**Kick-off: slim driverless forklift**

Warehouses that keep totes and small shelves on wheeled carriers still push them by hand, because automated trucks are too wide for the rows. We will build a slim autonomous forklift with a single fork. It drives under a carrier, lifts it just off the floor and takes it away; it does not stack. Plan for 200 a year.

**Load.** 300 kg, centred 415 mm from the truck's back and reaching 1.5 m above the floor. Carriers have 360 mm free between their wheels, and undersides 85 to 140 mm above the floor. Every carrier wheel must clear the floor by 15 mm, within 6 s.

**Size.** At most 1250 mm long and 620 mm wide, handles included. It passes doors 2.0 m high and, empty, turns round inside a 1.8 m circle. At most 300 kg, for mezzanine floors.

**Travel.** 1.2 m/s empty, 0.7 m/s laden. Floors are out of true by up to 3 mm under the truck, with joints 1.5 mm high. It finds its way without tracks or reflectors. One person must be able to push a dead, empty truck aside.

**Duty.** Six hours of a normal shift, waits included, between charges at the sites' 48 V docks, whose contacts meet the truck's left side 264 mm above the floor. Indoors, 0 to 50 °C, IP20. ISO 3691-4 applies.

**Cost.** Build cost of 16,000 euros, with 12,000 euros of tooling for the whole truck.

**Our shop.** We are sheet-metal workers and machinists. The press brake needs a flange about four times as high as the plate is thick.

**Design reasoning**

**55 mm of height for everything that carries**

Lengths here run from the drive axle toward the fork tip. The lowest carrier leaves 85 mm, so the lowered fork's top is at 75 mm. With 20 mm of ground clearance under the legs, 55 mm remain for fork and legs. A 140 mm underside must rise to 155 mm; a stroke of 90 mm reaches 165. The fork is 300 mm wide, which leaves 30 mm a side between the carrier's wheels.

The load is 2.94 kN at 520 mm. The fork-end rollers stand at 614 mm and the front suspension pivots at −88 mm. The rollers therefore take 2.94 × 608 / 702 = 2.55 kN of the load, and with the truck's own share about 3.0 kN.

**Which end turns**

One steered drive wheel in the nose, with fixed rollers, is the simplest layout. It turns about the roller axle, and the nose corner then sweeps a radius of 0.96 m, a 1.92 m circle. That fails. Two drive wheels steered by their speed difference turn the truck about their own axle. The furthest point is then the tip's corner at 0.78 m, a 1.56 m circle.

The price is that the fork rollers must swivel. Dragged sideways at a friction of 0.3, fixed ones would need 3.0 kN × 0.3 × 0.614 m = 0.55 kN m. The drives give 45 N m / 0.09 m × 0.395 m = 0.20 kN m. Each pair of 50 mm rollers therefore trails 30 mm behind a kingpin on two 6203 bearings, whose lower end stands 13 mm above the floor.

**Standing legs, lifting deck**

A pallet truck pushes its rollers down with rods. A swivelling roller with 90 mm of travel does not fit into 55 mm. So two fixed legs carry the rollers, and a separate deck rises from them on a carriage in the cabinet.

A flat deck above the legs, whose tops are 65 mm up, could be only 10 mm thick, and would sag 14 mm at the load's centre. Instead, a 6 mm S235 channel straddles the legs, with two 15 mm S355 ribs between them. At the root it carries 2.94 kN × 0.42 m = 1.24 kN m at about 50 MPa, and bends 0.35 mm at the load's centre.

The flanges end at 56 mm height over the rollers, which rise to 54.5 mm beneath them when swung out and fully rocked. Those tails are 19 mm high, less than the 24 mm our press brake needs, so the flanges are bent at their full 55 mm and cut out by milling afterwards.

The legs are 45 mm square S355 bar. With the rollers trailing toward the tip, each sees 1.4 kN × 0.6 m at the base plate's end, or 55 MPa. Further forward, base plate and mast share the load.

**Three points on a warped floor**

If each roller pair hung from its own leg, the leg would resist with 1350 N/mm (3EI/L³ over 542 mm). A 3 mm warp would shift 1.5 × 1350 = 2.0 kN between them, but each carries only 1.5 kN. One roller pair would lift, and a drive wheel would lose grip.

So both roller pairs hang from a bridge that rocks 1.4° on a pin along the truck, held in a yoke between the legs' ends. This follows 192 mm × tan 1.4° = 4.7 mm between the pairs. With 1.2° it would be 4.0 mm, and a 1.5 mm joint on top of the 3 mm warp would put the bridge on its stop. The hollow 42CrMo4 pin, 25 by 16 mm, sees 2.76 kN × 62 mm = 171 N m, or 134 MPa. Each pair's axle also rocks 2°, so its two rollers share the load over a 2.1 mm joint.

Fully rocked, a flat bridge's edge would leave 4 mm − 138 mm × tan 1.4° = 0.6 mm under the lowered deck, and a welded deck is not that true. The bridge's top is therefore milled 1 mm lower from 110 mm off the middle outwards, which leaves at least 1.3 mm. How the fork's end is kept that true after welding must be settled.

At the front, each side has a rocker with the drive wheel behind its pivot and a caster ahead. The drive wheel gets 60 to 66% of the pivot's load, depending on which way the caster trails.

**Two drives in 360 mm**

A 750 W servo and its 20:1 hub reducer are 213 mm long. Two would need 426 mm, and 360 mm are free between the tyres. Each reducer therefore reaches 35 mm into its dished wheel, and the motors' ends stay at least 3 mm apart, end play included.

Laden, the drive tyres carry about (5.6 − 3.0) × 0.60 = 1.56 kN. Stopping 570 kg at 1.2 m/s² takes 0.68 kN, a friction of 0.44 and 31 N m per wheel, against 45 rated. That grip holds the laden truck to 0.8 m/s, from which it stops in 270 mm. The 300 kg limit allows a steel structure, which costs less than aluminium and adds weight to the tyres.

**Lift**

Load, fork and carriage weigh about 3.4 kN. A 5 mm lead ball screw needs 3.4 kN × 5 mm / (2π × 0.9) = 3.0 N m for that; the 400 W servo gives 1.27 directly and 12.7 through a 10:1 reducer. Its driver is limited to 5 kN of lift, 6 kN at peak, so that a stall spares the fork. The motor's brake holds 1.5 N m where 0.27 is needed.

The overhang, 2.94 kN × 0.52 m, puts 5.1 kN on each pair of rail blocks, which stand 300 mm apart. That is 2.6 kN a block, under a tenth of a size 25 block's static rating. The screw hangs from two angular-contact bearings with its lower end free, and the nut rides on trunnions, so the carriage cannot bend it.

**Seeing, stopping and being pushed**

The navigation lidar sits on a post. Its window starts 1677 mm up, above a 1.5 m load and below the doors. Two safety scanners and a safety edge guard the nose. A small lidar and two photoelectric sensors look out of the tip. A hinged flap at the fork's root reports the carrier before it reaches the gussets that stop it.

A key releases the wheel brakes from a small battery of their own and keeps the drives dead, so that a dead truck can be pushed.

**Covers that need no tools**

Moulded panels would look smoother, but tools for panels this large would use up the 12,000 euros. The covers are 2 mm steel, laser cut, folded and powder coated. Tooling goes into the moulds for the two polyurethane treads and a cutting die for the battery's mat. Caster arm, rocker plate, tip block and cover bracket each serve both sides. IP20 allows plain vent slots and a fan in the back.

**Cables**

Tip leads run through a 40 by 20 mm conduit between the legs and through the bridge's hollow pin, where rocking only twists them. The load switch's lead hangs in a loop for the stroke. Head leads run inside the post.

**Assembly and service**

The chassis is welded flat. Its four mast pads and the pin's seat are then machined, and the screwed and dowelled mast is set on. Bridge, rockers, drives, lift, fork, electrics and covers follow; battery, nose cover and hood go on last. With a wheel off and six screws out, motor and reducer draw out as one through the wheel arch. Changing the battery means taking off hood and nose; charging does not, because the contacts face sideways at 264 mm.

**Check against the brief**

- **300 kg at 415 mm:** to be tested with an overload. The stresses above are under a quarter of yield; the welds' fatigue, and the sideways stability with a load 1.5 m high, have to be worked out.
- **Carriers:** met. The fork is 10 mm under the lowest, 6 mm at the tip's corner when the bridge is fully rocked. Swung sideways, the rollers reach 162 mm from the middle and stay 18 mm clear of the carrier's wheels. It lifts the highest by 25 mm, less an estimated 2.5 mm of sag at the end; 15 are asked.
- **Lift time:** met, 90 mm at 20 mm/s is 4.5 s, of 6 allowed.
- **Size:** met. 1095 mm long (limit 1250), 549 mm wide over the isolator's handle (620), 1775 mm high (2000), 1.56 m turning circle (1.8).
- **Mass:** met, 270 kg of 300. A 30 Ah pack adds 14 × 7 / 23 = 4.3 kg.
- **Speed:** met, 1.4 m/s empty (1.2 asked) and 0.8 laden (0.7). The stop at a friction of 0.44 is to be tested on dusty floors, and so is the empty one. At the rollers' 0.3 the laden stop takes 390 mm. The empty one, from 1.4 m/s with (2.65 − 0.45) × 0.60 = 1.32 kN on the drive tyres, takes 670 mm. The scanners' fields are set to cover the longest stop measured, counted from the moment a scanner sees the obstacle.
- **Floors:** not shown. A joint on top of the full warp makes 3 + 1.5 = 4.5 mm, and the bridge follows 4.7 mm. That leaves 0.1 mm for errors at the legs' laps, which stop it; they must be milled after welding, or cut deeper. Each pair of rollers follows a 2.1 mm joint.
- **Six hours:** missed. 48 V × 23 Ah / 180 W = 6.1 h leaves no reserve: worn to 80%, the pack gives 4.9 h, and work without waits drains it sooner. The pack must grow to at least 30 Ah, which worn to 80% still gives 48 × 30 × 0.8 / 180 = 6.4 h. The 180 W are an estimate, and must be measured before the pack's size is fixed; its room has to be worked out. Built like the present one, it would be 210 mm × 30 / 23 = 274 mm high, and its top would stand where the drive motors' leads now run.
- **Docks:** 48 V and 264 mm are met. The contacts are on the left looking toward the fork, but on the right looking toward the nose; the buyer must be asked which side the docks need.
- **Navigation, pushing by hand and 0 to 50 °C:** to be tested.
- **IP20:** missed. The cabinet is open below, wider than IP20's 12.5 mm, so it needs a guard there or closed cases inside.
- **ISO 3691-4:** missed, and the rest of the truck is to be assessed. The tip's sensors are not safety-rated, and the deck closes onto the legs as it lowers. Fork first, safety-rated sensors must see people across the carrier's width; which fit the tip's 55 mm has to be worked out. The lowering must stop and reverse as soon as the deck meets a hand or foot; with only 4 mm free above the legs and bridge, how it feels them has to be worked out.
- **Cost:** not costed. Folded covers, shared pieces and bought drives serve it, but prices must be added up against the 16,000 euros, and tooling against the 12,000.

**The fork's end is still unguarded**

The model that follows still lacks four things: the larger pack, the guard or closed cases for IP20, safety-rated sensors at the tip, and a lowering that feels a hand or foot. All of them, and whatever the open points above lead to, must be in it before its release.

design.py (build123d, millimetres) builds the pieces and their assembly, and ends with product, the parts list, where each made piece names the folder of its shop programs. Its other words: bodies: what moves as one, the first standing still; joins: how the copies of a body hold; joints: a tree, each at 0 in the pose drawn; stops: copies that meet at the end of a range; couples: gears, screws, belts and cables; rolls: how it runs on the floor; cables: drawn only; order: each copy with the way it comes from, and how far; show: about six seconds of the product at work; along: threaded on before the wire is fixed; carries: the load of its use; yearly: how many are made in a year; spec: the ratings, loads, sizes and flows of such a product; drives: what moves each axis; tools: tool points with their payload; unit: two parts of one bought reducer or screw; tolerances: datums, sizes and fits that matter, by piece. Part 1 of 5:

FILE: design.py
"""Slim single-fork autonomous forklift, 300 kg. The origin is on the floor under the drive axle; the nose points to -y, the fork to +y."""

import math
from functools import cache

from build123d import *


X, Y, Z = Vector(1, 0, 0), Vector(0, 1, 0), Vector(0, 0, 1)
SIDES = (-1, 1)
CUT = Mode.SUBTRACT
PITCH = {3: 0.5, 4: 0.7, 5: 0.8, 6: 1, 8: 1.25, 10: 1.5, 12: 1.75}
CLEAR = {3: 3.4, 4: 4.5, 5: 5.5, 6: 6.6, 8: 9, 10: 11, 12: 13.5}
LEAD_IN, COUNTERBORE, FOOT_COUNTERBORE = 0.5, (11, 7), (14, 9)  # for M6 and M8 cap screws
DOWEL, DOWEL_SLIP = (6, 24), 6.02  # ISO 2338; pressed into one piece, it slips into the other

# Cabinet
HALF, TOP, CHAMFER, COVER, GAP = 250, 1222, 30, 2, 0.3
NOSE_Y, FRONT_Y, SEAM_Y, BACK_Y = -303, -239, -12, 105
SKIRT_Z, NOTCH_Z, NOSE_Z, CONSOLE_Z = 92, 128, 238, 1063
RIDGE_Y = FRONT_Y + TOP - CONSOLE_Z
SHELF_RISE = NOSE_Z - NOSE_Y  # on the 45 degree nose shelf, z = y + SHELF_RISE
HOOD_LIFT, TONGUE_X, TONGUE = 3, 32, (36, 14)  # two tongues hook the hood into the nose shelf
ARCH_R, BACK_Z, RETURN, SKIRT_BAR = 102, 196, 28, (17, 290, 8)
INSIDE = HALF - COVER
SIDE_SCREWS = [(y, z) for y in (-3, 89) for z in (205, 323)]
TOP_SCREW_Z, SEAM_OFFSET = 1198, 11
HOOD_SCREWS = [(SEAM_Y - SEAM_OFFSET, TOP_SCREW_Z), (SEAM_Y - SEAM_OFFSET, 545), (-176, 383)]
BACK_SCREWS = [(s * 232, z) for s in SIDES for z in (350, 630, 910, 1190)]
CONSOLE_SCREWS = [(s * x, y) for s in SIDES for x, y in ((68, -54), (232, 88))]
BAR_Z, BAR_WIDTH, FRONT_BAR, SIDE_BAR, SIDE_BAR_AT = 209, 11, 240, 280, (-128, 338)
DIFFUSER, LED_ROOM, STUD_OUT, BOARD, BAR_LEDS = 8, 4, 10, 1.6, 12
SPEAKER_AT, SPEAKER_PITCH, ISOLATOR_AT = (-142, 185), 76, (45, 1020)
CHARGER_AT, CHARGER, CHARGER_PITCH = (43, 264), (60, 84), 104
FAN_AT, FAN_PITCH, VENT_Z, REAR_CAMERA_Z, REAR_CAMERA_PITCH = (0, 1090), 71.5, 400, 830, 76

# Console: places are across and up its slope
CONSOLE = Plane((0, FRONT_Y, CONSOLE_Z), X, Z - Y)
BUTTON_X, BUTTON_ROWS, BUTTON_HOLE = 196, (185, 125, 65), 22.3  # IEC 60947-5-1 panel hole
KEYS, KEY_HOLE = [(x, 19) for x in (-130, 0, 130)], (19.2, 17.2)  # diameter, and across the flats
SCREEN_AT, SCREEN, SCREEN_CUTOUT, SCREEN_DEPTH, CLAMP_PITCH, CLAMP_DRAW = (0, 110), (202, 150), (192, 138), 30, 120, 1
STOPS = [(s * 190, 60) for s in SIDES]

# Chassis
CLEARANCE, BASE, BUMPER_PLATE = 20, 20, 12
BASE_TOP = CLEARANCE + BASE
BUMPER_Y, BUMPER_X, BUMPER_END, BUMPER_R, BUMPER = -310, 235, -176, 32, 15
LEG_X, LEG, FOOT_Y, BASE_END, LEG_END, LAP = 96, 45, -122, 72, 574, 50
LEG_TOP = CLEARANCE + LEG
FRONT_PAD_Z, REAR_PAD_Z, LEG_FILLET = 44, LEG_TOP - 1, 8  # the mast stands on four pads, milled after welding
FRONT_FOOT_SCREWS, REAR_FOOT_SCREW, FOOT_DOWEL_Y, DOWEL_SLOT = (-110, -66), 59, -88, (8, 6.05, 14)  # a hole takes the left dowel, and a slot across the truck the right one
YOKE_Y, YOKE_WAIST, YOKE_LAND, BOSS, BOSS_TOP = (558, 612), 46, 7, 50, 58  # the yoke ties the legs' ends together under the deck's ribs, and its boss stands between them
CONDUIT, CONDUIT_WALL, CONDUIT_Y, CONDUIT_MOUTH, CONDUIT_WINDOW = (40, 20), 2, (-30, YOKE_Y[0]), 36, (50, 4)  # the tip sensors' cable way
UPRIGHT, UPRIGHT_FRONT, RAIL_Y, SHOULDER = 25, -60, 18, (2, 3)  # each rail lies against a shoulder, so wide and high
UPRIGHT_IN, UPRIGHT_OUT = LEG_X - UPRIGHT / 2, LEG_X + UPRIGHT / 2
FACING, MEMBER_PAD, PIVOT_PAD = 1, (65, 28, 10), 40  # milled pads in both faces of an upright set the widths, whatever the plate measures
MEMBER_X, PAD_X = UPRIGHT_IN + FACING, UPRIGHT_OUT - FACING
CHEEK_Y, CHEEK_BOTTOM, CHEEK_TOP, WINDOW, WINDOW_TOP, SLING_AT = -262, 125, 190, 45, 150, (-26, 1110)
TOP_PLATE, MEMBER, LOWER_Z, UPPER_Z, MEMBER_Y, MEMBER_BACK = 10, 20, 170, 380, -45, 12
MEMBER_SCREWS_Y, MEMBER_DOWELS_Y, TOP_SCREWS_Y = (-25, -8), (-38, 5), (-45, -7)
FRAME_TOP = TOP - COVER - TOP_PLATE
BRACKET, BRACKET_Z, BRACKET_SCREWS = 5, 264, [(-45, 224), (-45, 304)]
NOSE_SCREW_Y, TRAY_SCREWS_Y = -227, (-190, -90)

# Running gear
WHEEL_D, TYRE, TYRE_X, RIM_D, RIM_NECK, RIM_FACE, RIM_WIDTH = 180, 35, 180, 160, 154, 138, 44
AXLE_Z = WHEEL_D / 2
WEB_AT, WEB, HUB_CIRCLE, HUB_PILOT = 35, 6, 56, 20
RIM_GROOVES, RIM_GROOVE, RIM_POCKETS, RIM_POCKET = (4, 27), (4, 1.5), 24, (4.5, 4)  # they key the tyre on
ROCKER, ROCKER_X, ROCKER_SWING = 15, 157, 1.8
PIVOT_Y, PIVOT_Z, PIVOT_D, BUSH_D, BUSH_FLANGE, END_PLAY = -88, 82, 20, 25, 3, 0.5
ARM, ARM_X, ARM_SCREWS_Y = 40, PAD_X + END_PLAY + BUSH_FLANGE, (-116, -138, -160)
CAP_RECESS = (36, 1.5)  # the shaft cap meets the end of the bush, and never the rocker plate
SHAFT_END = ROCKER_X + ROCKER + END_PLAY
REDUCER_D, REDUCER_LENGTH, REDUCER_FLANGE, REDUCER_CIRCLE = 110, 85, (134, 8), 122  # with its motor it draws out through the rocker plate
HUB_X = TYRE_X + WEB_AT
MOTOR_X = HUB_X - REDUCER_LENGTH
SERVO_80, SERVO_60 = (80, 70, 90, 19, 128), (60, 50, 70, 14, 150)  # servo frames: side, pilot, bolt circle, shaft, length
CASTER_X, CASTER_Y, CASTER_HEIGHT, CASTER_D, TRAIL, CASTER_PLATE, CASTER_PITCH, CASTER_ROOM = 98, -238, 62, 50, 18, (60, 6), 46, 100
LOW_BUFFER, HIGH_BUFFER, ROCKER_BUFFER = (134, -140), (LEG_X, -172), (20, 20)
ROLLER_Y, ROLLER_D, ROLLER, ROLLER_GAP, PIN_D = 614, 50, 12, 1.5, 12
ROLLER_CORE, ROLLER_KEYS, ROLLER_KEY, ROLLER_EDGE = 42, (2.5, 7.5), (2, 1), 0.4  # a flat tread of load-roller polyurethane, 70 Shore D, bonded and keyed to its core
AXLE_PIVOT, AXLE_PLAY, AXLE_ROCK, SWIVEL_NOSE = (5, 24), 0.2, 2, 45  # each pair's pin rocks on a cross pin, so that both rollers share the load over a step of 2
AXLE_PIVOT_SEAT = 4.98  # reamed under size, so that the m6 cross pin always sits tight
AXLE_ROOF = (ROLLER_D + PIN_D + LEG * math.tan(math.radians(AXLE_ROCK))) / 2
ROLLER_TRAIL, SWIVEL_Z, KINGPIN_FLANGE, KINGPIN_SPIGOT = 30, (16, 48), (42, 4), (20, 3)  # each pair of rollers swivels under the bridge
BRIDGE, BRIDGE_X, CROSS_BAR_Y, BRIDGE_RELIEF = 12, (48, 138), (644, 704), (110, 1)  # the relief's inner edge and depth: it keeps the rocking bridge off the lowered deck
SWIVEL_Y, BRIDGE_Z = ROLLER_Y + ROLLER_TRAIL, LEG_TOP - BRIDGE
BRIDGE_AXIS_Z, BRIDGE_ROCK, TAIL_GAP = 37, 1.4, 3  # the bridge rocks on a pin along the truck, so that the frame stands on three points and a warped floor unloads no drive wheel
BRIDGE_PIN, BRIDGE_BUSH, BRIDGE_HUB = (25, 16), (28, 20), 70  # the pin's outside and bore; a bush's outside and length; the hub's length
COLLAR_D, COLLAR, PIN_HEAD, KEEPER_Y = 31, 2, 4, YOKE_Y[0] + 12  # the bushes' collars and the pin's head lie under the bridge; a screw's tip stands in a cross hole of the pin
BRIDGE_HUB_Y = (YOKE_Y[1] + END_PLAY + COLLAR, YOKE_Y[1] + END_PLAY + COLLAR + BRIDGE_HUB)
PIN_HEAD_Y = BRIDGE_HUB_Y[1] + COLLAR + END_PLAY
LAP_Z = BRIDGE_Z - round((LEG_X + LEG / 2) * math.tan(math.radians(BRIDGE_ROCK)), 1)  # the legs' laps end the rocking
B6201, B6203 = (12, 32, 10, 18.4), (17, 40, 12, 24.4)  # ISO 15 bearings: bore, outside, width, inner ring
RING_GRIP = 0.02  # a turning outer ring sits tight, in the middle of N7
CLIP_X, CLIP_GROOVE, KINGPIN_GROOVE = LEG / 2 + ROLLER_GAP + ROLLER, (11.5, 1.1), (16.2, 1.1)  # DIN 471
BEARING_X = CLIP_X - B6201[2]

# Fork and lift
FORK_HALF, FORK_TOP, FORK_LENGTH, DECK, STROKE = 150, 75, 600, 6, 90
FORK_END, TIP_Y = BACK_Y + FORK_LENGTH, BACK_Y + 665
RIB, RIB_X, RIB_BOTTOM, RIB_END = 15, 36, 24, 640
GUSSET, GUSSET_X, STOP_Y, GUSSET_TOP = 10, 75, 117, 185  # the carrier stops against the gussets
FLANGE_CUT, FLANGE_SLOT, FLANGE_HOLE = 56, (146, 51), (625, 62)  # the flanges end above the swing and the rise of the rollers, and the slot keeps off the bend
FLANGE_EDGE = [(ROLLER_Y - 46, CLEARANCE), (ROLLER_Y - 20, FLANGE_CUT, 15), (FORK_END, FLANGE_CUT)]  # of the cut-out over the rollers, which is milled after bending
RAIL_START, RAIL_LENGTH, RAIL_PITCH, GUIDE_HEIGHT, BLOCKS_Z, BLOCK_PITCH = 205, 520, 60, 40, (255, 555), 35  # size 25 profile rail
RAIL_HOLES, RAIL_SHIFT, BLOCK = [20 + RAIL_PITCH * k for k in range(9)], SHOULDER[0] / 2, 48
RAILS_X = [s * LEG_X + RAIL_SHIFT for s in SIDES]
CARRIAGE, CARRIAGE_HALF, NECK, BLOCK_SEAT, HEEL, HEEL_TOP, FLAG_X, FLAG_Z = 20, 125, 69, 3, 25, 200, 138, 435
CARRIAGE_RIB, CARRIAGE_RIB_X, LUG = 15, 44, (16, 40)  # thickness and inner face; the lug's reach and height
CARRIAGE_Y = RAIL_Y + GUIDE_HEIGHT
PLATE_Y = CARRIAGE_Y - BLOCK_SEAT
HEEL_Y = PLATE_Y + CARRIAGE
DECK_Y = HEEL_Y + HEEL
HEEL_HALF, HEEL_SCREWS = FORK_HALF + 4, [(s * 28, z) for s in SIDES for z in (105, 148, 182)]
OPENING = (HEEL_HALF + 1, HEEL_TOP + STROKE + 25)  # in the back cover, half its width and its top: the gussets that stand out of the heel stay 40 under its edge (ISO 13854)
SHIELD, SHIELD_TOP, SHIELD_SCREWS = 3, OPENING[1] + 20, [(x, HEEL_Y + 9) for x in (-130, 0, 130)]  # it rises with the heel, 3 behind the cover, and keeps the opening shut
LIFT_Y, LEAD, LIFT_RATIO, DRIVE_RATIO = 0, 5, 10, 20
LIFT_BUFFER, LIFT_BUFFER_X, NUT_BRACKET, TRUNNION, TRUNNION_PLAY = (25, 30), 52, 30, (16, 16, 12, 18), 0.5  # ISO 7379: shoulder, its length, thread, its length
TRUNNION_Z, TRUNNION_X = LOWER_Z + MEMBER + LIFT_BUFFER[1] + LUG[1] / 2, CARRIAGE_RIB_X - TRUNNION_PLAY
NUT_Z = TRUNNION_Z - NUT_BRACKET / 2
NUT_D, NUT_LENGTH, NUT_FLANGE, NUT_CIRCLE, NUT_ANGLES = 40, 40, 10, 51, (45, 90, 135, 225, 270, 315)  # DIN 69051 nut 25 x 5
THRUST_CIRCLE, HOUSING_D, THRUST, THRUST_FLOOR, THRUST_GAP, THRUST_SEAT, SCREW_SLOT, STOOL = 64, 84, 34, 8, 0.2, (50, 4), 28, 62
THRUST_Z = UPPER_Z + MEMBER
STOOL_Z = THRUST_Z + THRUST
GEAR_Z, GEAR_LENGTH, COUPLING = STOOL_Z + STOOL, 84, 40
COUPLING_Z, CLAMP_SCREWS, STOOL_WINDOW, STOOL_TURN = 14, [(13, 7), (13, 33)], (36, 38, 6), 45  # the coupling's clamp screws are reached through a window in the stool
SWITCH_SCREWS, SWITCH_PLATE = [(-15, FLAG_Z + z) for z in (10, 80)], 3
LIMITS_Z = (FLAG_Z - 8, FLAG_Z + STROKE + 8)  # the flag's edge reaches each switch 2 before the buffer
TIP_START, TIP_WALL_Y, TIP_FLOOR, TIP_LID, EYE_Y = FORK_END + 3, 712, 12, FORK_TOP - LEG_TOP, 745
TIP_SCREWS, TIP_BLOCK_X, TIP_WAY_Y, EYE_X, EYE = [(72, 735), (140, 735)], 58, 720, 120, (32, 17)  # an eye's length, and how far it stands out
TIP_LIDAR_Y, TIP_LIDAR_PITCH, TIP_Z = TIP_START + 25, 34, CLEARANCE + TIP_FLOOR  # the lidar lies wholly beyond the deck
EYE_Z = (TIP_Z + BRIDGE_Z) / 2
FLAP_X, FLAP, FLAP_DEPTH, FLAP_PIVOT, FLAP_LEAN = -129, 48, 15, (107.5, 85), 22  # it leans out by its weight, and the carrier closes it flush with the gussets
FLAP_TOP, FLAP_PIN = 150, (5, 50)  # it reaches above the highest underside of a carrier, 140
HINGE, HINGE_Z, HINGE_SCREWS = (FLAP - 2 * (COVER + END_PLAY), 12), (80, 105), [(FLAP_X + s * 12, 97) for s in SIDES]
FLAP_SHUT = FLAP_LEAN + math.degrees(math.atan2(STOP_Y - FLAP_DEPTH - DECK_Y, FLAP_TOP - FLAP_PIVOT[1]))
VANE, VANE_NOTCH = (20, 23), (122, 158)  # the flap's outer cheek sweeps across the load switch, and covers it over the last 17 of the carrier's 24 of travel
LOAD_SWITCH, LOAD_SWITCH_AT, LOAD_SWITCH_HOLES = (24, 12, 8), (FLAP_X - FLAP / 2 + COVER + 1.5, 142), (9, 19)  # its face is 1.5 from the vane
LOAD_LEAD_X, PROXIMITY = LOAD_SWITCH_AT[0] + LOAD_SWITCH[0] + 10, 55  # where the load switch's lead passes the heel; a limit switch's length

# Nose sensors
SCANNER_X, SCANNER_Y, SCANNER_TOP, SCANNER_PITCH, SCANNER_BOLTS = 196, -232, 130, 40, [(-247, 164), (-217, 164)]
HOUSING_HALF, HOUSING_TOP, HOUSING_BACK, NOSE_CAMERA_Z, NOSE_CAMERA_PITCH = 51, 104, -280, 78, 56
HOUSING_SCREWS = [(s * 42, -270) for s in SIDES]

# Post and head
POST, POST_Y, POST_WALL, POST_FOOT, POST_TOP, POST_CAP = (150, 60), -14, 4, 8, 1584, 6
POST_SCREWS = [(s * 54, POST_Y + t * 14) for s in SIDES for t in SIDES]
POST_FRONT, POST_WAY = POST_Y - POST[1] / 2, (76, 40)
ANTENNA_Z, CAMERA_PIVOT, CAMERA_NECK, CAMERA_SCREWS_X = 1271, (-76, 1543), 48, (-16.5, 16.5)
HEAD_HALF, HEAD_TOP, HEAD_CHAMFER, HEAD_RIDGE, HEAD_BACK, HEAD_TILT, VISOR, BROW = 100, 1735, 19, -27, 45, 40, 100, 57
HEAD_Z = POST_TOP + POST_CAP
TILTED = Plane((0, HEAD_RIDGE, HEAD_TOP), X, Z.rotate(Axis.X, HEAD_TILT))
LAMP_AT, HEAD_TAB, HEAD_TAB_X = (0, 1681), 4, 82
HEAD_FEET, HEAD_BACK_SCREWS = ([(s * HEAD_TAB_X, v) for s in SIDES for v in row] for row in ((-34, 8), (1620, 1696)))  # the back comes off, for the lidar's plug and the levelling nuts
LIDAR_AT, LIDAR_DEPTH, LIDAR_SCREWS = -54, 38, [(s * 39, t * 17) for s in SIDES for t in SIDES]
LIDAR_SOCKET, LIDAR_RECESS = (-45, 0, -20), (16, 8)  # for an angled M12 plug
LEVEL_Z, LEVEL, SEAT, LEVEL_SCREWS = 1628, 4, 3, [(69, -52), (69, 28), (-69, 28)]  # the front screw is set once; the two at the back level the lidar

# Battery and electrical plate, places across and up
BATTERY, BATTERY_Y, TRAY, MAT, STRAP_SCREWS_X = (320, 140, 210), -140, 3, 4, 178
BATTERY_Z, PAD, PAD_FITTED = CHEEK_TOP + TRAY + MAT, (36, 15, 5), 3.6
STRAP_Z = BATTERY_Z + BATTERY[2] + PAD_FITTED
PANEL, PANEL_HALF, PANEL_Z = 4, 228, (465, 1050)
PANEL_Y = UPRIGHT_FRONT - PANEL
PANEL_SCREWS = [(s * LEG_X, z) for s in SIDES for z in (478, 868)]
DRIVERS, DRIVER = [(-50, 565), (42, 565), (134, 565)], (70, 120, 60)
CONTACTOR_AT, FUSE_AT, EAR_PITCH = (-142, 608), (-142, 528), 60
DIN_Z, DIN_LENGTH, DIN_SCREWS_X = 775, 360, (-150, 0, 150)
CONVERTER_X, TERMINALS_X, RELAY_X, SWITCH_X, RADIO_X, RELEASE_X = -150, -70, 10, 70, 131, 167
BRAKE_BATTERY, BRAKE_BATTERY_FOOT = (60, 88, 56), 4  # on the right cover bracket, in the holes that hold the charging plate on the left
CONTROLLER_AT, CONTROLLER = (62, 972), (210, 124, 64)
POWER_BOARD_AT, POWER_BOARD, POWER_BOARD_HOLES, STANDOFF = (-126, 965), (130, 80), (120, 70), 10
POWER_INLET, POWER_SIGNALS, POWER_FEEDS, POWER_SWITCHED = (-48, 28), (16, 30), [(x, -30) for x in (-52, -40, -28, -16)], [(x, -30) for x in (6, 25, 36, 47)]  # plugs on the board
TIE, TIE_HEIGHTS, LOW_TIE, MOTOR_LEADS_X, TIP_LANES, LIMIT_LANE, LOOP_X, LOOP_Z = 7, (900, 660), 260, (50, 28), (30, 7), -28, -140, (480, 410)  # cable ties: height off the face, and places
GROMMET_AT, GROMMET, POST_GROMMET = (0, 700), 36, 20  # a USB-C plug passes the post's grommet
DUCTS, DUCT, DUCT_PITCH = [(s * 205, z) for s in SIDES for z in (565, DIN_Z)], (44, 110, 66), 80


def on(at, way=Z, across=None):
    """A place whose z axis points along way."""
    return Location(Plane(at, across or (Y if abs(Vector(way).normalized().X) > 0.9 else X), way))


def ring(diameter, angles):
    return [(diameter / 2 * math.cos(math.radians(a)), diameter / 2 * math.sin(math.radians(a))) for a in angles]


def grid(across, along, centre=(0, 0)):
    return [(centre[0] + s * across / 2, centre[1] + t * along / 2) for s in SIDES for t in SIDES]


def about(middle, size):
    return middle - size / 2, middle + size / 2


def mirrored(half):
    """An outline from its +x half."""
    return half + [(-c[0], *c[1:]) for c in reversed(half)]


def oblong(width, height, radius=0, centre=(0, 0)):
    return [(centre[0] + s * width / 2, centre[1] + t * height / 2, radius) for s, t in ((-1, -1), (1, -1), (1, 1), (-1, 1))]


def octagon(width, height, corner):
    return mirrored([(width / 2 - corner, -height / 2), (width / 2, corner - height / 2), (width / 2, height / 2 - corner), (width / 2 - corner, height / 2)])


def level(z):
    return Plane.XY.offset(z)


def side_plane(x):
    """Sketches in y and z, facing +x."""
    return Plane.YZ.offset(x)


def front_plane(y):
    """Sketches in x and z, facing -y."""
    return Plane.XZ.offset(-y)


def sketch(plane, corners):
    """A closed outline; a third number rounds that corner."""
    with BuildSketch(plane) as outline:
        Polygon(*[c[:2] for c in corners], align=None)
        for u, v, radius in (c for c in corners if len(c) > 2 and c[2]):
            fillet(outline.vertices().sort_by_distance((u, v, 0))[0], radius)
    return outline.sketch


def plate(plane, corners, thickness, mode=Mode.ADD):
    extrude(sketch(plane, corners), thickness, dir=plane.z_dir, mode=mode)


def slots(plane, centres, length, width, depth, angle=0, mode=CUT):
    with BuildSketch(plane) as outline:
        with Locations(*centres):
            SlotOverall(length, width, rotation=angle)
    extrude(outline.sketch, depth, dir=plane.z_dir, mode=mode)


def flatted(plane, diameter, flats, depth, mode=Mode.ADD):
    with BuildSketch(plane) as outline:
        Circle(diameter / 2)
        Rectangle(flats, diameter, mode=Mode.INTERSECT)
    extrude(outline.sketch, depth, dir=plane.z_dir, mode=mode)


def block(xs, ys, zs, mode=Mode.ADD):
    with Locations((min(xs), min(ys), min(zs))):
        Box(*(abs(b - a) for a, b in (xs, ys, zs)), align=Align.MIN, mode=mode)


def turned(profile, mode=Mode.ADD):
    """A half section of (radius, z), revolved about z."""
    revolve(sketch(Plane.XZ, profile), Axis.Z, mode=mode)


def rods(points, way, diameter, length, mode=Mode.ADD):
    with Locations(*[on(p, way) for p in points]):
        Cylinder(diameter / 2, length, align=(Align.CENTER, Align.CENTER, Align.MIN), mode=mode)


def drill(points, way, diameter, depth):
    rods(points, way, diameter, depth, CUT)


def cones(points, way, start, end, length):
    with Locations(*[on(p, way) for p in points]):
        Cone(start / 2, end / 2, length, align=(Align.CENTER, Align.CENTER, Align.MIN), mode=CUT)


def tap(points, way, size, depth):
    """Blind threads; the core hole goes three pitches further."""
    drill(points, way, size, depth)
    drill(points, way, round(size - PITCH[size], 1), depth + 3 * PITCH[size])


def sink(points, way, size, depth):
    """Holes for ISO 10642 countersunk screws."""
    drill(points, way, CLEAR[size], depth)
    cones(points, way, 2.24 * size, 0, 1.12 * size)


def seat(points, way, diameter, depth):
    """Fitted through holes, with a lead-in at each mouth."""
    drill(points, way, diameter, depth)
    cones(points, way, diameter + 2 * LEAD_IN, diameter, LEAD_IN)
    cones([Vector(p) + way * depth for p in points], -way, diameter + 2 * LEAD_IN, diameter, LEAD_IN)


def dowel_hole(points, way, diameter=DOWEL[0]):
    """Reamed and blind, for half a dowel."""
    drill(points, way, diameter, DOWEL[1] / 2 + 3)
    cones(points, way, diameter + 2 * LEAD_IN, diameter, LEAD_IN)


def fold(plane, path, thickness, radius=None):
    """Sheet that is folded along a path of (u, v, low, high): it lies left of the path, and reaches from low to high across the plane."""
    radius, up = radius or thickness, plane.z_dir
    spots = [plane.from_local_coords(p[:2]) for p in path]
    ways = [(b - a).normalized() for a, b in zip(spots, spots[1:])]
    turns = [0, *(math.atan2(a.cross(b).dot(up), a.dot(b)) for a, b in zip(ways, ways[1:])), 0]
    skins = [radius + thickness * (turn > 0) for turn in turns]
    setbacks = [skin * math.tan(abs(turn) / 2) for skin, turn in zip(skins, turns)]
    for k, way in enumerate(ways):
        left, start, end = up.cross(way), spots[k] + way * setbacks[k], spots[k + 1] - way * setbacks[k + 1]
        (low, high), (next_low, next_high), length = path[k][2:], path[k + 1][2:], (end - start).length
        plate(Plane(start, way, -left), [(0, low), (length, next_low), (length, next_high), (0, high)], -thickness)
        if abs(turn := turns[k + 1]) > 1e-6:
            hand = math.copysign(1, turn)
            edge = sketch(Plane(end, left, way), [(0, next_low), (thickness, next_low), (thickness, next_high), (0, next_high)])
            revolve(edge, Axis(end + left * hand * skins[k + 1], up * hand), abs(math.degrees(turn)))


def strip(path, low, high):
    return [(*p, low, high) for p in path]


HUB_HOLES = ring(HUB_CIRCLE, range(0, 360, 45))
REDUCER_HOLES = ring(REDUCER_CIRCLE, range(30, 360, 60))
DIAGONALS, SQUARE = range(45, 360, 90), range(0, 360, 90)
NUT_HOLES, GEAR_HOLES = ring(NUT_CIRCLE, NUT_ANGLES), ring(SERVO_60[2], SQUARE)
THRUST_HOLES, CASTER_HOLES = ring(THRUST_CIRCLE, DIAGONALS), grid(CASTER_PITCH, CASTER_PITCH)
BLOCK_HOLES = [hole for x in RAILS_X for z in BLOCKS_Z for hole in grid(BLOCK_PITCH, BLOCK_PITCH, (x, z))]
TIP_LIDAR_HOLES = [(s * TIP_LIDAR_PITCH / 2, TIP_LIDAR_Y) for s in SIDES]
MEMBER_SCREWS, MEMBER_DOWELS = ([(y, z + MEMBER / 2) for z in (LOWER_Z, UPPER_Z) for y in ys] for ys in (MEMBER_SCREWS_Y, MEMBER_DOWELS_Y))
MEMBER_PADS = [((MEMBER_Y + MEMBER_BACK) / 2, z + MEMBER / 2) for z in (LOWER_Z, UPPER_Z)]
TIP_HOLES, TOP_HOLES = [(s * x, y) for s in SIDES for x, y in TIP_SCREWS], [(s * LEG_X, y) for s in SIDES for y in TOP_SCREWS_Y]
CHARGER_HOLES = [(CHARGER_AT[0], z) for z in about(CHARGER_AT[1], CHARGER_PITCH)]
SPEAKER_STUDS = [(y, SPEAKER_AT[1]) for y in about(SPEAKER_AT[0], SPEAKER_PITCH)]
FRONT_STUDS = [(s * (FRONT_BAR / 2 + STUD_OUT), BAR_Z) for s in SIDES]
SIDE_STUDS = [(SIDE_BAR_AT[0] + u, SIDE_BAR_AT[1] + v) for u, v in ring(SIDE_BAR + 2 * STUD_OUT, (45, 225))]
BUTTONS = [(-BUTTON_X, row) for row in BUTTON_ROWS] + [(BUTTON_X, BUTTON_ROWS[0])]
PORTS = [(BUTTON_X, row) for row in BUTTON_ROWS[1:]]
STANDOFFS = grid(*POWER_BOARD_HOLES, POWER_BOARD_AT)
DRIVER_EARS = [(0, s * (DRIVER[1] / 2 + 7)) for s in SIDES]
PLAIN_EARS = [(s * EAR_PITCH / 2, 0) for s in SIDES]
CONTROLLER_EARS = grid(CONTROLLER[0] + 14, CONTROLLER[1] - 24)
DEVICE_HOLES = [(x + u, z + v) for places, ears in ((DRIVERS, DRIVER_EARS), ([CONTACTOR_AT, FUSE_AT], PLAIN_EARS), ([CONTROLLER_AT], CONTROLLER_EARS)) for x, z in places for u, v in ears]
DUCT_HOLES = [(x, z + s * DUCT_PITCH / 2) for x, z in DUCTS for s in SIDES]


# Chassis weldment
def make_base_plate():
    with BuildPart() as base:
        plate(level(CLEARANCE), mirrored([(52, -298, 4), (52, CASTER_Y), (CASTER_X, CASTER_Y), (126, -204), (178, -172, 10), (178, -100, 10), (140, -70, 10), (140, BASE_END, 5)]), BASE)
        for s in SIDES:  # the legs and the conduit are welded into slots
            block(about(s * LEG_X, LEG + 2 * GAP), (FOOT_Y, BASE_END), (CLEARANCE, BASE_TOP), CUT)
        plate(level(CLEARANCE), mirrored([(CONDUIT[0] / 2 - CONDUIT_WALL, CONDUIT_Y[0] - CONDUIT_MOUTH, 8), (CONDUIT[0] / 2 - CONDUIT_WALL, CONDUIT_Y[0]), (CONDUIT[0] / 2 + GAP, CONDUIT_Y[0]), (CONDUIT[0] / 2 + GAP, BASE_END)]), BASE, CUT)
        drill([(s * CASTER_X, CASTER_Y, CLEARANCE) for s in SIDES], Z, CASTER_ROOM, BASE)
        drill([(s * LOW_BUFFER[0], LOW_BUFFER[1], CLEARANCE) for s in SIDES], Z, 6, BASE)
        tap([(s * 34, -298, CLEARANCE + 8) for s in SIDES], Y, 5, 10)
    return base.part


def make_bumper_plate():
    with BuildPart() as bumper:
        plate(level(BASE_TOP), mirrored([(BUMPER_X, BUMPER_Y, BUMPER_R), (BUMPER_X, BUMPER_END, 3)]), BUMPER_PLATE)
        drill([(s * CASTER_X, CASTER_Y, BASE_TOP) for s in SIDES], Z, CASTER_ROOM, BUMPER_PLATE)
        drill([(*p, BASE_TOP) for p in HOUSING_SCREWS], Z, 4, BUMPER_PLATE)
    return bumper.part


def make_leg(side):
    screws = [(0, y, CLEARANCE) for y in (*FRONT_FOOT_SCREWS, REAR_FOOT_SCREW)]
    with BuildPart() as leg:
        plate(side_plane(-LEG / 2), [(FOOT_Y, CLEARANCE), (LEG_END, CLEARANCE), (LEG_END, LAP_Z), (LEG_END - LAP, LAP_Z), (LEG_END - LAP, LEG_TOP), (BASE_END + 2, LEG_TOP), (BASE_END + 2, REAR_PAD_Z),
                                     (WINDOW, REAR_PAD_Z), (WINDOW, FRONT_PAD_Z, LEG_FILLET), (FOOT_Y, FRONT_PAD_Z)], LEG)
        drill(screws, Z, CLEAR[8], LEG)
        drill(screws, Z, *FOOT_COUNTERBORE)
        if side < 0:
            dowel_hole([(0, FOOT_DOWEL_Y, FRONT_PAD_Z)], -Z, DOWEL_SLIP)
        else:
            slots(level(FRONT_PAD_Z), [(0, FOOT_DOWEL_Y)], *DOWEL_SLOT[:2], -DOWEL_SLOT[2])
    return leg.part


def make_leg_yoke():
    (front, rear), edge, start = YOKE_Y, LEG_X - LEG / 2, LEG_END - LAP
    with BuildPart() as yoke:  # it keeps outside the swing of the rollers; the pin's seat is reamed after welding
        plate(level(CLEARANCE), mirrored([(YOKE_WAIST, front, 10), (edge - YOKE_LAND, start), (edge, start), (edge, LEG_END), (BOSS / 2, rear)]), BOSS_TOP - CLEARANCE)
        for s in SIDES:
            plate(front_plane(rear), [(s * BOSS / 2, BOSS_TOP), (s * BOSS / 2, BASE_TOP, LEG_FILLET), (s * LEG_X, BASE_TOP), (s * LEG_X, BOSS_TOP)], rear - start, CUT)
        drill([(0, rear, BRIDGE_AXIS_Z)], -Y, BRIDGE_PIN[0], rear - front)
        cones([(0, rear, BRIDGE_AXIS_Z)], -Y, BRIDGE_PIN[0] + 2 * LEAD_IN, BRIDGE_PIN[0], LEAD_IN)
        drill([(0, KEEPER_Y, BOSS_TOP)], -Z, 6, BOSS_TOP - BRIDGE_AXIS_Z)
    return yoke.part


def make_conduit():
    (start, end), (window, depth), top = CONDUIT_Y, CONDUIT_WINDOW, CONDUIT[1] / 2
    with BuildPart() as conduit:  # its end is open above, where the plugs are led into the bridge's pin
        plate(front_plane(end), oblong(*CONDUIT, 2 * CONDUIT_WALL), end - start)
        plate(front_plane(end), oblong(*(size - 2 * CONDUIT_WALL for size in CONDUIT), CONDUIT_WALL), end - start, CUT)
        block(about(0, CONDUIT[0]), (end - window, end), (top - depth, top), CUT)
    return conduit.part


# Caster bridge: the equaliser of the fork casters
def make_caster_bridge():
    (inner, outer), (relief, depth), tail = BRIDGE_X, BRIDGE_RELIEF, LEG_END - LAP + TAIL_GAP
    with BuildPart() as bridge:  # it carries both kingpins and the tip, and its tails stop on the legs' laps
        plate(level(BRIDGE_Z), mirrored([(inner, CROSS_BAR_Y[0], 5), (inner, LEG_END, 20), (LEG_X - LEG / 2, tail), (LEG_X + LEG / 2, tail), (outer, LEG_END, 20), (outer, TIP_START, 2), (FORK_HALF, TIP_START, 2),
                                         (FORK_HALF, EYE_Y, 2), (inner, EYE_Y, 5), (inner, CROSS_BAR_Y[1], 10)]), BRIDGE)
        for s in SIDES:  # milled lower outside the kingpin screws, as far as the deck reaches
            plate(level(LEG_TOP), [(s * relief, tail - TAIL_GAP), (s * relief, TIP_START - 1, 5), (s * FORK_HALF, TIP_START - 1), (s * FORK_HALF, tail - TAIL_GAP)], -depth, CUT)
        sink([(s * LEG_X, SWIVEL_Y, LEG_TOP) for s in SIDES], -Z, 10, BRIDGE)
        drill([(s * LEG_X, SWIVEL_Y, BRIDGE_Z) for s in SIDES], Z, *KINGPIN_SPIGOT)
        drill([(*p, BRIDGE_Z) for p in TIP_HOLES], Z, CLEAR[6], BRIDGE)
    return bridge.part


def make_bridge_hub():
    front, rear = BRIDGE_HUB_Y
    with BuildPart() as hub:  # of the legs' bar; the bridge is welded into its lap, and the bushes' seat is bored afterwards
        block(about(0, LEG), BRIDGE_HUB_Y, (CLEARANCE, LEG_TOP))
        block(about(0, LEG), (CROSS_BAR_Y[0], rear), (BRIDGE_Z, LEG_TOP), CUT)
        seat([(0, front, BRIDGE_AXIS_Z)], Y, BRIDGE_BUSH[0], BRIDGE_HUB)
    return hub.part


def make_bridge_bush():
    bore, tight, length = BRIDGE_PIN[0] / 2 + 0.04, BRIDGE_BUSH[0] / 2 + 0.025, BRIDGE_BUSH[1]  # the bore closes to size as it is pressed in
    with BuildPart() as bush:  # the room between the two is packed with grease
        turned([(bore + LEAD_IN, -COLLAR), (COLLAR_D / 2, -COLLAR), (COLLAR_D / 2, 0), (tight, 0), (tight, length - 2), (tight - LEAD_IN, length), (bore, length), (bore, LEAD_IN - COLLAR)])
    return bush.part


def make_bridge_pin():
    r, bore, head, end = BRIDGE_PIN[0] / 2 - 0.02, BRIDGE_PIN[1] / 2, COLLAR_D / 2, YOKE_Y[0] - PIN_HEAD_Y
    with BuildPart() as pin:  # hardened and tempered as sold; the tip's cables run through it
        turned([(bore + 1, end), (r - 1, end), (r, end + 1), (r, 0), (head, 0), (head, PIN_HEAD - LEAD_IN), (head - LEAD_IN, PIN_HEAD), (bore + 1, PIN_HEAD), (bore, PIN_HEAD - 1), (bore, end + 1)])
        drill([(0, 0, KEEPER_Y - PIN_HEAD_Y)], X, CLEAR[6], head)
    return pin.part


# Mast: a ladder of machined pieces, dowelled and screwed
def make_upright():
    face, edge, rail_end = -UPRIGHT / 2, RAIL_Y + SHOULDER[1], RAIL_START + RAIL_LENGTH + 5
    with BuildPart() as upright:
        plate(side_plane(face), [(FOOT_Y, FRONT_PAD_Z), (-WINDOW, FRONT_PAD_Z), (-WINDOW, WINDOW_TOP, 12), (WINDOW, WINDOW_TOP, 12), (WINDOW, REAR_PAD_Z), (BASE_END, REAR_PAD_Z), (BASE_END, 175, 12),
                                 (edge, 186, 10), (edge, rail_end), (RAIL_Y - 10, rail_end + 15), (RAIL_Y - 10, FRAME_TOP), (UPRIGHT_FRONT, FRAME_TOP),
                                 (UPRIGHT_FRONT, CHEEK_TOP, 3), (CHEEK_Y, CHEEK_TOP, 5), (CHEEK_Y, CHEEK_BOTTOM, 5), (FOOT_Y, CHEEK_BOTTOM, 12)], UPRIGHT)
        slots(side_plane(face + SHOULDER[0]), [(RAIL_Y + 9, (RAIL_START + rail_end + 10) / 2)], rail_end + 28 - RAIL_START, 18, UPRIGHT, 90)  # the rail's seat
        for s in SIDES:
            drill([(s * face, PIVOT_Y, PIVOT_Z)], X * s, PIVOT_PAD, FACING)
            for centre in MEMBER_PADS:
                plate(side_plane(s * face), oblong(*MEMBER_PAD, centre), s * FACING, CUT)
        seat([(face + FACING, PIVOT_Y, PIVOT_Z)], X, PIVOT_D, UPRIGHT - 2 * FACING)
        seat([(face + FACING, *p) for p in MEMBER_DOWELS], X, DOWEL_SLIP, UPRIGHT - 2 * FACING)
        drill([(face, *p) for p in MEMBER_SCREWS], X, CLEAR[8], UPRIGHT)
        drill([(face, *SLING_AT)], X, 30, UPRIGHT)  # for a lifting sling
        drill([(0, FOOT_Y, PIVOT_Z)], Y, 8, PIVOT_Y - FOOT_Y)
        drill([(face, *p) for p in SCANNER_BOLTS + BRACKET_SCREWS + SWITCH_SCREWS], X, 8, UPRIGHT)
        tap([(0, y, FRONT_PAD_Z) for y in FRONT_FOOT_SCREWS] + [(0, REAR_FOOT_SCREW, REAR_PAD_Z)], Z, 8, 22)
        dowel_hole([(0, FOOT_DOWEL_Y, FRONT_PAD_Z)], Z)
        tap([(RAIL_SHIFT, RAIL_Y, RAIL_START + z) for z in RAIL_HOLES], -Y, 6, 14)
        tap([(0, y, FRAME_TOP) for y in TOP_SCREWS_Y], -Z, 8, 17)
        tap([(0, y, CHEEK_TOP) for y in (NOSE_SCREW_Y, *TRAY_SCREWS_Y)], -Z, 6, 12)
        tap([(0, HIGH_BUFFER[1], CHEEK_BOTTOM)], Z, 6, 12)
        tap([(0, UPRIGHT_FRONT, z) for x, z in PANEL_SCREWS if x > 0], Y, 6, 12)
    return upright.part


def member(rear=()):
    """A cross member between the uprights; rear: further corners behind the lift's axis."""
    plate(level(0), mirrored([(MEMBER_X, MEMBER_Y), (MEMBER_X, MEMBER_BACK), *rear]), MEMBER)
    drill([(s * LIFT_BUFFER_X, LIFT_Y, 0) for s in SIDES], Z, 6, MEMBER)
    for s in SIDES:
        tap([(s * MEMBER_X, y, MEMBER / 2) for y in MEMBER_SCREWS_Y], X * -s, 8, 17)
        dowel_hole([(s * MEMBER_X, y, MEMBER / 2) for y in MEMBER_DOWELS_Y], X * -s)


def make_lower_member():
    with BuildPart() as lower:
        member()
    return lower.part


def make_upper_member():
    r = HOUSING_D / 2
    with BuildPart() as upper:  # the thrust housing's spigot stands in its bored seat
        member([(CARRIAGE_RIB_X - 4, MEMBER_BACK, 8), (CARRIAGE_RIB_X - 4, LIFT_Y + r, 10)])
        slots(level(0), [(0, LIFT_Y + r / 2)], r + SCREW_SLOT, SCREW_SLOT, MEMBER, 90)
        drill([(0, LIFT_Y, MEMBER)], -Z, *THRUST_SEAT)
        drill([(x, LIFT_Y + y, 0) for x, y in THRUST_HOLES], Z, 6, MEMBER)
    return upper.part


def make_top_plate():
    with BuildPart() as top:
        plate(level(0), mirrored([(INSIDE, UPRIGHT_FRONT - 4, 5), (INSIDE, 98, 5)]), TOP_PLATE)
        plate(level(0), oblong(*POST_WAY, 10, (0, POST_Y)), TOP_PLATE, CUT)
        drill([(*p, 0) for p in STOPS], Z, 44, TOP_PLATE)
        drill([(*p, 0) for p in POST_SCREWS], Z, CLEAR[8], TOP_PLATE)
        drill([(*p, 0) for p in CONSOLE_SCREWS], Z, 5, TOP_PLATE)
        sink([(*p, TOP_PLATE) for p in TOP_HOLES], -Z, 8, TOP_PLATE)
    return top.part


def make_cover_lug():
    with BuildPart() as lug:
        plate(side_plane(-TOP_PLATE / 2), mirrored([(24, -24, 5), (24, 0)]), TOP_PLATE)
        drill([(-TOP_PLATE / 2, s * SEAM_OFFSET, TOP_SCREW_Z - FRAME_TOP) for s in SIDES], X, 5, TOP_PLATE)
    return lug.part


def make_cover_bracket():
    face = INSIDE - BRACKET
    with BuildPart() as bracket:
        fold(level(0), strip([(face, 99), (face, -15), (UPRIGHT_OUT, -15), (UPRIGHT_OUT, UPRIGHT_FRONT)], -69, 69), BRACKET)
        plate(side_plane(face), oblong(CHARGER[0] + 1, CHARGER[1] + 1, 5, (CHARGER_AT[0], 0)), BRACKET, CUT)
        drill([(face, y, z - BRACKET_Z) for y, z in SIDE_SCREWS], X, 5, BRACKET)
        drill([(face, y, z - BRACKET_Z) for y, z in CHARGER_HOLES], X, 4, BRACKET)
        drill([(UPRIGHT_OUT, y, z - BRACKET_Z) for y, z in BRACKET_SCREWS], X, CLEAR[8], BRACKET)
    return bracket.part


# Rockers and wheels
def make_pivot_shaft():
    r = PIVOT_D / 2 - 0.025
    with BuildPart() as shaft:
        turned([(0, -SHAFT_END), (r - 1, -SHAFT_END), (r, 1 - SHAFT_END), (r, SHAFT_END - 1), (r - 1, SHAFT_END), (0, SHAFT_END)])
        for s in SIDES:
            tap([(0, 0, s * SHAFT_END)], Z * -s, 6, 16)
    return shaft.part


def make_shaft_cap():
    with BuildPart() as cap:
        turned([(0, 0), (16.5, 0), (17, 0.5), (17, 5), (16, 6), (0, 6)])
        sink([(0, 0, 6)], -Z, 6, 6)
    return cap.part


def make_pivot_bush():
    bore, tight, pilot = PIVOT_D / 2 + 0.02, BUSH_D / 2 + 0.025, BUSH_D / 2 - 0.015  # the bore closes to size as it is pressed in
    joint, end = ROCKER_X - ARM_X, ROCKER_X + ROCKER - ARM_X
    with BuildPart() as bush:  # its length alone sets the rocker's end play; its end is the pilot of the rocker plate
        turned([(bore + LEAD_IN, -BUSH_FLANGE), (17, -BUSH_FLANGE), (17, 0), (tight, 0), (tight, joint - 2), (pilot, joint - 1), (pilot, end - LEAD_IN), (pilot - LEAD_IN, end),
                (bore + LEAD_IN, end), (bore, end - LEAD_IN), (bore, LEAD_IN - BUSH_FLANGE)])
    return bush.part


def make_caster_arm():
    with BuildPart() as arm:
        plate(level(-ARM / 2), [(ARM_X, -66, 3), (ROCKER_X, -66, 3), (ROCKER_X, -174, 3), (128, -202, 12), (128, -280, 3), (56, -280, 3), (56, -205, 12), (84, -140, 12), (ARM_X, -128, 12)], ARM)
        seat([(ARM_X, PIVOT_Y, 0)], X, BUSH_D, ROCKER_X - ARM_X)
        tap([(ROCKER_X, y, 0) for y in ARM_SCREWS_Y], -X, 10, 23)
        drill([(CASTER_X + x, CASTER_Y + y, -ARM / 2) for x, y in CASTER_HOLES], Z, CLEAR[6], ARM)
        tap([(x, -280, 0) for x in (76, 106)], Y, 4, 8)
    return arm.part

def make_rocker_plate():
    (low, high), r = about(PIVOT_Z, ARM), REDUCER_FLANGE[0] / 2 + 1
    with BuildPart() as rocker:
        plate(side_plane(0), [(-174, low, 6), (-104, low, 30), (-40, AXLE_Z - r, 40), (r, AXLE_Z - r, r - 2), (r, AXLE_Z + r, r - 2), (-42, AXLE_Z + r, 50), (-100, high, 30), (-174, high, 6)], ROCKER)
        seat([(0, 0, AXLE_Z)], X, REDUCER_D, ROCKER)
        for x, way in ((0, X), (ROCKER, -X)):  # one piece serves left and right
            drill([(x, PIVOT_Y, PIVOT_Z)], way, *CAP_RECESS)
        seat([(CAP_RECESS[1], PIVOT_Y, PIVOT_Z)], X, BUSH_D, ROCKER - 2 * CAP_RECESS[1])
        drill([(0, u, AXLE_Z + v) for u, v in REDUCER_HOLES], X, 6, ROCKER)
        drill([(0, y, PIVOT_Z) for y in ARM_SCREWS_Y], X, CLEAR[10], ROCKER)
    return rocker.part


def band(outside, start, size, mode=Mode.ADD):
    """A ring of this width and depth under a diameter."""
    turned(oblong(size[1], size[0], 0, (outside / 2 - size[1] / 2, start + size[0] / 2)), mode)


def tyre_keys(mode):
    """The rim's grooves and pockets, which the tyre fills."""
    for start in RIM_GROOVES:
        band(RIM_D, start, RIM_GROOVE, mode)
    for x, y in ring(2, range(0, 360, 360 // RIM_POCKETS)):
        rods([Vector(x, y) * (RIM_D / 2 - RIM_POCKET[1]) + Z * TYRE / 2], Vector(x, y), RIM_POCKET[0], RIM_POCKET[1] + 1, mode)


def make_wheel_rim():
    r, pilot, face = RIM_D / 2, HUB_PILOT / 2, WEB_AT + WEB
    with BuildPart() as rim:  # the tyre's seat is left bare, and is blasted and primed for the bond
        turned([(71, 0), (r, 0), (r, TYRE), (RIM_NECK / 2, TYRE), (RIM_NECK / 2, RIM_WIDTH - 3), (RIM_FACE / 2, RIM_WIDTH), (38, RIM_WIDTH), (37, RIM_WIDTH - 1), (37, face), (pilot, face),
                (pilot, WEB_AT + LEAD_IN), (pilot + LEAD_IN, WEB_AT), (68, WEB_AT), (70, WEB_AT - 2), (70, 1)])
        drill([(*p, WEB_AT) for p in HUB_HOLES], Z, CLEAR[6], WEB)
        tyre_keys(CUT)
    return rim.part


def make_drive_tyre():
    r, shoulder = WHEEL_D / 2, 4.5
    with BuildPart() as tread:
        turned([(RIM_D / 2, 0), (r - shoulder, 0), (r, shoulder / 3), (r, TYRE - shoulder / 3), (r - shoulder, TYRE), (RIM_D / 2, TYRE)])
        tyre_keys(Mode.ADD)
    return tread.part


def make_roller_core():
    r, bore, shoulder = ROLLER_CORE / 2, (B6201[1] - RING_GRIP) / 2, ROLLER - B6201[2]
    with BuildPart() as core:  # the tread's seat is left bare, and is blasted and primed for the bond
        turned([(14, 0), (r, 0), (r, ROLLER), (bore + LEAD_IN, ROLLER), (bore, ROLLER - LEAD_IN), (bore, shoulder), (14, shoulder)])
        for start in ROLLER_KEYS:
            band(ROLLER_CORE, start, ROLLER_KEY, CUT)
    return core.part


def make_roller_tyre():
    bore, r = ROLLER_CORE / 2, ROLLER_D / 2
    with BuildPart() as tread:
        turned([(bore, 0), (r - ROLLER_EDGE, 0), (r, ROLLER_EDGE), (r, ROLLER - ROLLER_EDGE), (r - ROLLER_EDGE, ROLLER), (bore, ROLLER)])
        for start in ROLLER_KEYS:
            band(ROLLER_CORE, start, ROLLER_KEY)
    return tread.part


def make_roller_pin():
    r, groove, width, end = PIN_D / 2 - 0.005, CLIP_GROOVE[0] / 2, CLIP_GROOVE[1], CLIP_X + 3.5
    grooves = [corner for z in (BEARING_X - width, CLIP_X) for corner in ((r, z), (groove, z), (groove, z + width), (r, z + width))]
    half = [*grooves, (r, end - LEAD_IN), (r - LEAD_IN, end), (0, end)]
    with BuildPart() as pin:  # each bearing lies between two circlips
        turned([(u, -v) for u, v in reversed(half)] + half)
        drill([(0, -r, 0)], Y, AXLE_PIVOT[0] + AXLE_PLAY, PIN_D)
    return pin.part


def make_kingpin_spacer():
    with BuildPart() as spacer:  # between the bearings' inner rings
        rods([(0, 0, 0)], Z, 22, SWIVEL_Z[1] - SWIVEL_Z[0] - 2 * B6203[2])
        drill([(0, 0, 0)], Z, B6203[0] + 0.25, B6203[2])
    return spacer.part


def make_swivel_block():
    (low, high), bore, mouth = SWIVEL_Z, B6203[1] - RING_GRIP, (0, -SWIVEL_NOSE, ROLLER_D / 2)
    with BuildPart() as swivel:  # two sealed bearings, one from each face, take the caster's tilting moment
        plate(level(low), mirrored([(LEG / 2, -SWIVEL_NOSE, 4), (LEG / 2, 26, 14)]), high - low)
        drill([(0, 0, low)], Z, B6203[1] - 5, high - low)
        for z, way in ((low, Z), (high, -Z)):
            drill([(0, 0, z)], way, bore, B6203[2])
            cones([(0, 0, z)], way, bore + 2 * LEAD_IN, bore, LEAD_IN)
        block(about(0, LEG), about(-ROLLER_TRAIL, PIN_D + AXLE_PLAY), (low, AXLE_ROOF), CUT)  # the slot guides the roller pin, and its roof ends the rocking
        drill([mouth], Y, AXLE_PIVOT_SEAT, SWIVEL_NOSE - bore / 2 + 1)
        cones([mouth], Y, AXLE_PIVOT_SEAT + 2 * LEAD_IN, AXLE_PIVOT_SEAT, LEAD_IN)
    return swivel.part


def make_kingpin():
    (low, high), r, groove, flange, spigot = SWIVEL_Z, B6203[0] / 2 - 0.005, KINGPIN_GROOVE[0] / 2, KINGPIN_FLANGE[0] / 2, KINGPIN_SPIGOT[0] / 2 - 0.05
    end, under, top = low - 3, BRIDGE_Z - KINGPIN_FLANGE[1], BRIDGE_Z + KINGPIN_SPIGOT[1] - LEAD_IN
    with BuildPart() as pin:  # its flange is drawn against the bridge, and covers the upper bearing
        turned([(0, end), (r - LEAD_IN, end), (r, end + LEAD_IN), (r, low - KINGPIN_GROOVE[1]), (groove, low - KINGPIN_GROOVE[1]), (groove, low), (r, low), (r, high, 0.5), (11.5, high), (11.5, under, 0.5), (flange, under),
                (flange, BRIDGE_Z), (spigot, BRIDGE_Z), (spigot, top - LEAD_IN), (spigot - LEAD_IN, top), (0, top)])
        tap([(0, 0, top)], -Z, 10, 18)
    return pin.part


# Lift
def make_thrust_housing():
    r, bore, top, spigot, low = HOUSING_D / 2, B6203[1] / 2, THRUST - THRUST_GAP, THRUST_SEAT[0] / 2 - 0.015, LEAD_IN - THRUST_SEAT[1]
    with BuildPart() as housing:  # it ends short of the stool, whose screws so clamp the bearings
        turned([(17, low), (spigot - LEAD_IN, low), (spigot, low + LEAD_IN), (spigot, 0), (r - LEAD_IN, 0), (r, LEAD_IN), (r, top - LEAD_IN), (r - LEAD_IN, top),
                (bore + LEAD_IN, top), (bore, top - LEAD_IN), (bore, THRUST_FLOOR), (17, THRUST_FLOOR)])
        drill([(*p, 0) for p in THRUST_HOLES], Z, CLEAR[6], THRUST)
        drill([(*p, THRUST) for p in THRUST_HOLES], -Z, *COUNTERBORE)
        tap([(*p, THRUST) for p in GEAR_HOLES], -Z, 5, 12)
    return housing.part


def make_motor_stool():
    r, spigot, pilot, reach = HOUSING_D / 2, B6203[1] / 2 - 0.025, SERVO_60[1] / 2, THRUST_FLOOR + 2 * B6203[2] - THRUST
    with BuildPart() as stool:  # its spigot holds the bearings' outer rings down
        turned([(17, reach), (spigot - LEAD_IN, reach), (spigot, reach + LEAD_IN), (spigot, 0), (r - LEAD_IN, 0), (r, LEAD_IN), (r, STOOL - LEAD_IN), (r - LEAD_IN, STOOL),
                (pilot + LEAD_IN, STOOL), (pilot, STOOL - LEAD_IN), (pilot, 6), (17, 6)])
        drill([(*p, 0) for p in ring(SERVO_60[2], DIAGONALS)], Z, 6.5, STOOL)
        plate(front_plane(r), oblong(*STOOL_WINDOW, (0, COUPLING_Z + COUPLING / 2)), 2 * r, CUT)  # two windows: however it is set on, one faces the open front
    return stool.part


def make_nut_bracket():
    with BuildPart() as bracket:  # it hangs between the carriage's ribs on two trunnions, so that the nut takes thrust alone
        plate(level(0), mirrored([(22, -33, 8), (TRUNNION_X, -14), (TRUNNION_X, 14), (22, 33, 8)]), NUT_BRACKET)
        seat([(0, 0, 0)], Z, NUT_D, NUT_BRACKET)
        tap([(*p, 0) for p in NUT_HOLES], Z, 6, 17)
        drill([(-TRUNNION_X, 0, NUT_BRACKET / 2)], X, TRUNNION[2], 2 * TRUNNION_X)
    return bracket.part


def make_carriage():
    face, edge, top = front_plane(HEEL_Y), CARRIAGE_HALF, BLOCKS_Z[1] + 42
    left = [(-edge, top, 10), (-edge, 213, 10), (-NECK, 205, 10), (-NECK, FORK_TOP, 5)]
    flag = [(edge, FLAG_Z - 10, 3), (FLAG_X + 12, FLAG_Z - 10, 3), (FLAG_X + 12, FLAG_Z + 10, 3), (edge, FLAG_Z + 10, 3)]
    right = [(-c[0], *c[1:]) for c in reversed(left)]
    with BuildPart() as carriage:
        plate(face, left + right[:3] + flag + right[3:], CARRIAGE)
        plate(face, oblong(70, 180, 30, (0, 430)), CARRIAGE, CUT)
        for xs in ((RAILS_X[0] + BLOCK / 2 + 1, -HALF), (RAILS_X[1] - BLOCK / 2, HALF)):  # the blocks' seats are milled after welding; the right pair lies against the shoulder
            block(xs, (PLATE_Y, CARRIAGE_Y), (FORK_TOP, top), CUT)
        drill([(x, HEEL_Y, z) for x, z in BLOCK_HOLES], -Y, CLEAR[6], CARRIAGE)
        drill([(x, HEEL_Y, z) for x, z in BLOCK_HOLES], -Y, *COUNTERBORE)
        drill([(x, HEEL_Y, z) for x, z in HEEL_SCREWS], -Y, 12, CARRIAGE)
    return carriage.part


def make_carriage_rib():
    (low, high), edge, nose = about(TRUNNION_Z, LUG[1]), MEMBER_BACK + 3, LIFT_Y - LUG[0]
    with BuildPart() as rib:  # its lug takes a trunnion, and meets the buffers
        plate(side_plane(-CARRIAGE_RIB / 2), [(PLATE_Y, 85), (WINDOW + 1, 85, 3), (WINDOW + 1, 132, 20), (edge, WINDOW_TOP + 4, 20), (edge, low, 2), (nose, low, 3), (nose, high, 3), (edge, high, 2), (edge, UPPER_Z, 100),
                                              (PLATE_Y - 10, BLOCKS_Z[1] + 30, 3), (PLATE_Y, BLOCKS_Z[1] + 30)], CARRIAGE_RIB)
        drill([(-CARRIAGE_RIB / 2, LIFT_Y, TRUNNION_Z)], X, TRUNNION[0] + TRUNNION_PLAY, CARRIAGE_RIB)
    return rib.part


def make_switch_bracket():
    middle = FLAG_Z + STROKE / 2
    with BuildPart() as bracket:
        fold(level(0), strip([(FLAG_X + 18, RAIL_Y), (UPRIGHT_OUT, RAIL_Y), (UPRIGHT_OUT, -30)], *about(middle, 156)), SWITCH_PLATE)
        slots(front_plane(RAIL_Y), [(FLAG_X, z) for z in LIMITS_Z], 26, 12.5, SWITCH_PLATE, 90)
        drill([(UPRIGHT_OUT, *p) for p in SWITCH_SCREWS], X, CLEAR[8], SWITCH_PLATE)
    return bracket.part


# Fork weldment and tip
def deck_channel():
    with BuildPart() as channel:
        fold(front_plane(0), strip([(FORK_HALF, CLEARANCE), (FORK_HALF, FORK_TOP), (-FORK_HALF, FORK_TOP), (-FORK_HALF, CLEARANCE)], -FORK_END, -DECK_Y), DECK, 8)
        slots(side_plane(-FORK_HALF), [FLANGE_SLOT], 16, 7, 2 * FORK_HALF)
    return channel.part


def make_deck():
    with BuildPart() as deck:
        add(deck_channel())
        plate(side_plane(-FORK_HALF), [*FLANGE_EDGE, (FORK_END, CLEARANCE)], 2 * FORK_HALF, CUT)
        drill([(-FORK_HALF, *FLANGE_HOLE)], X, 9, 2 * FORK_HALF)
    return deck.part


def make_deck_rib():
    under = FORK_TOP - DECK
    with BuildPart() as rib:
        plate(side_plane(-RIB / 2), [(DECK_Y, RIB_BOTTOM), (480, RIB_BOTTOM, 100), (ROLLER_Y - 20, FLANGE_CUT, 50), (RIB_END, FLANGE_CUT, 5), (RIB_END, under), (DECK_Y, under)], RIB)
    return rib.part
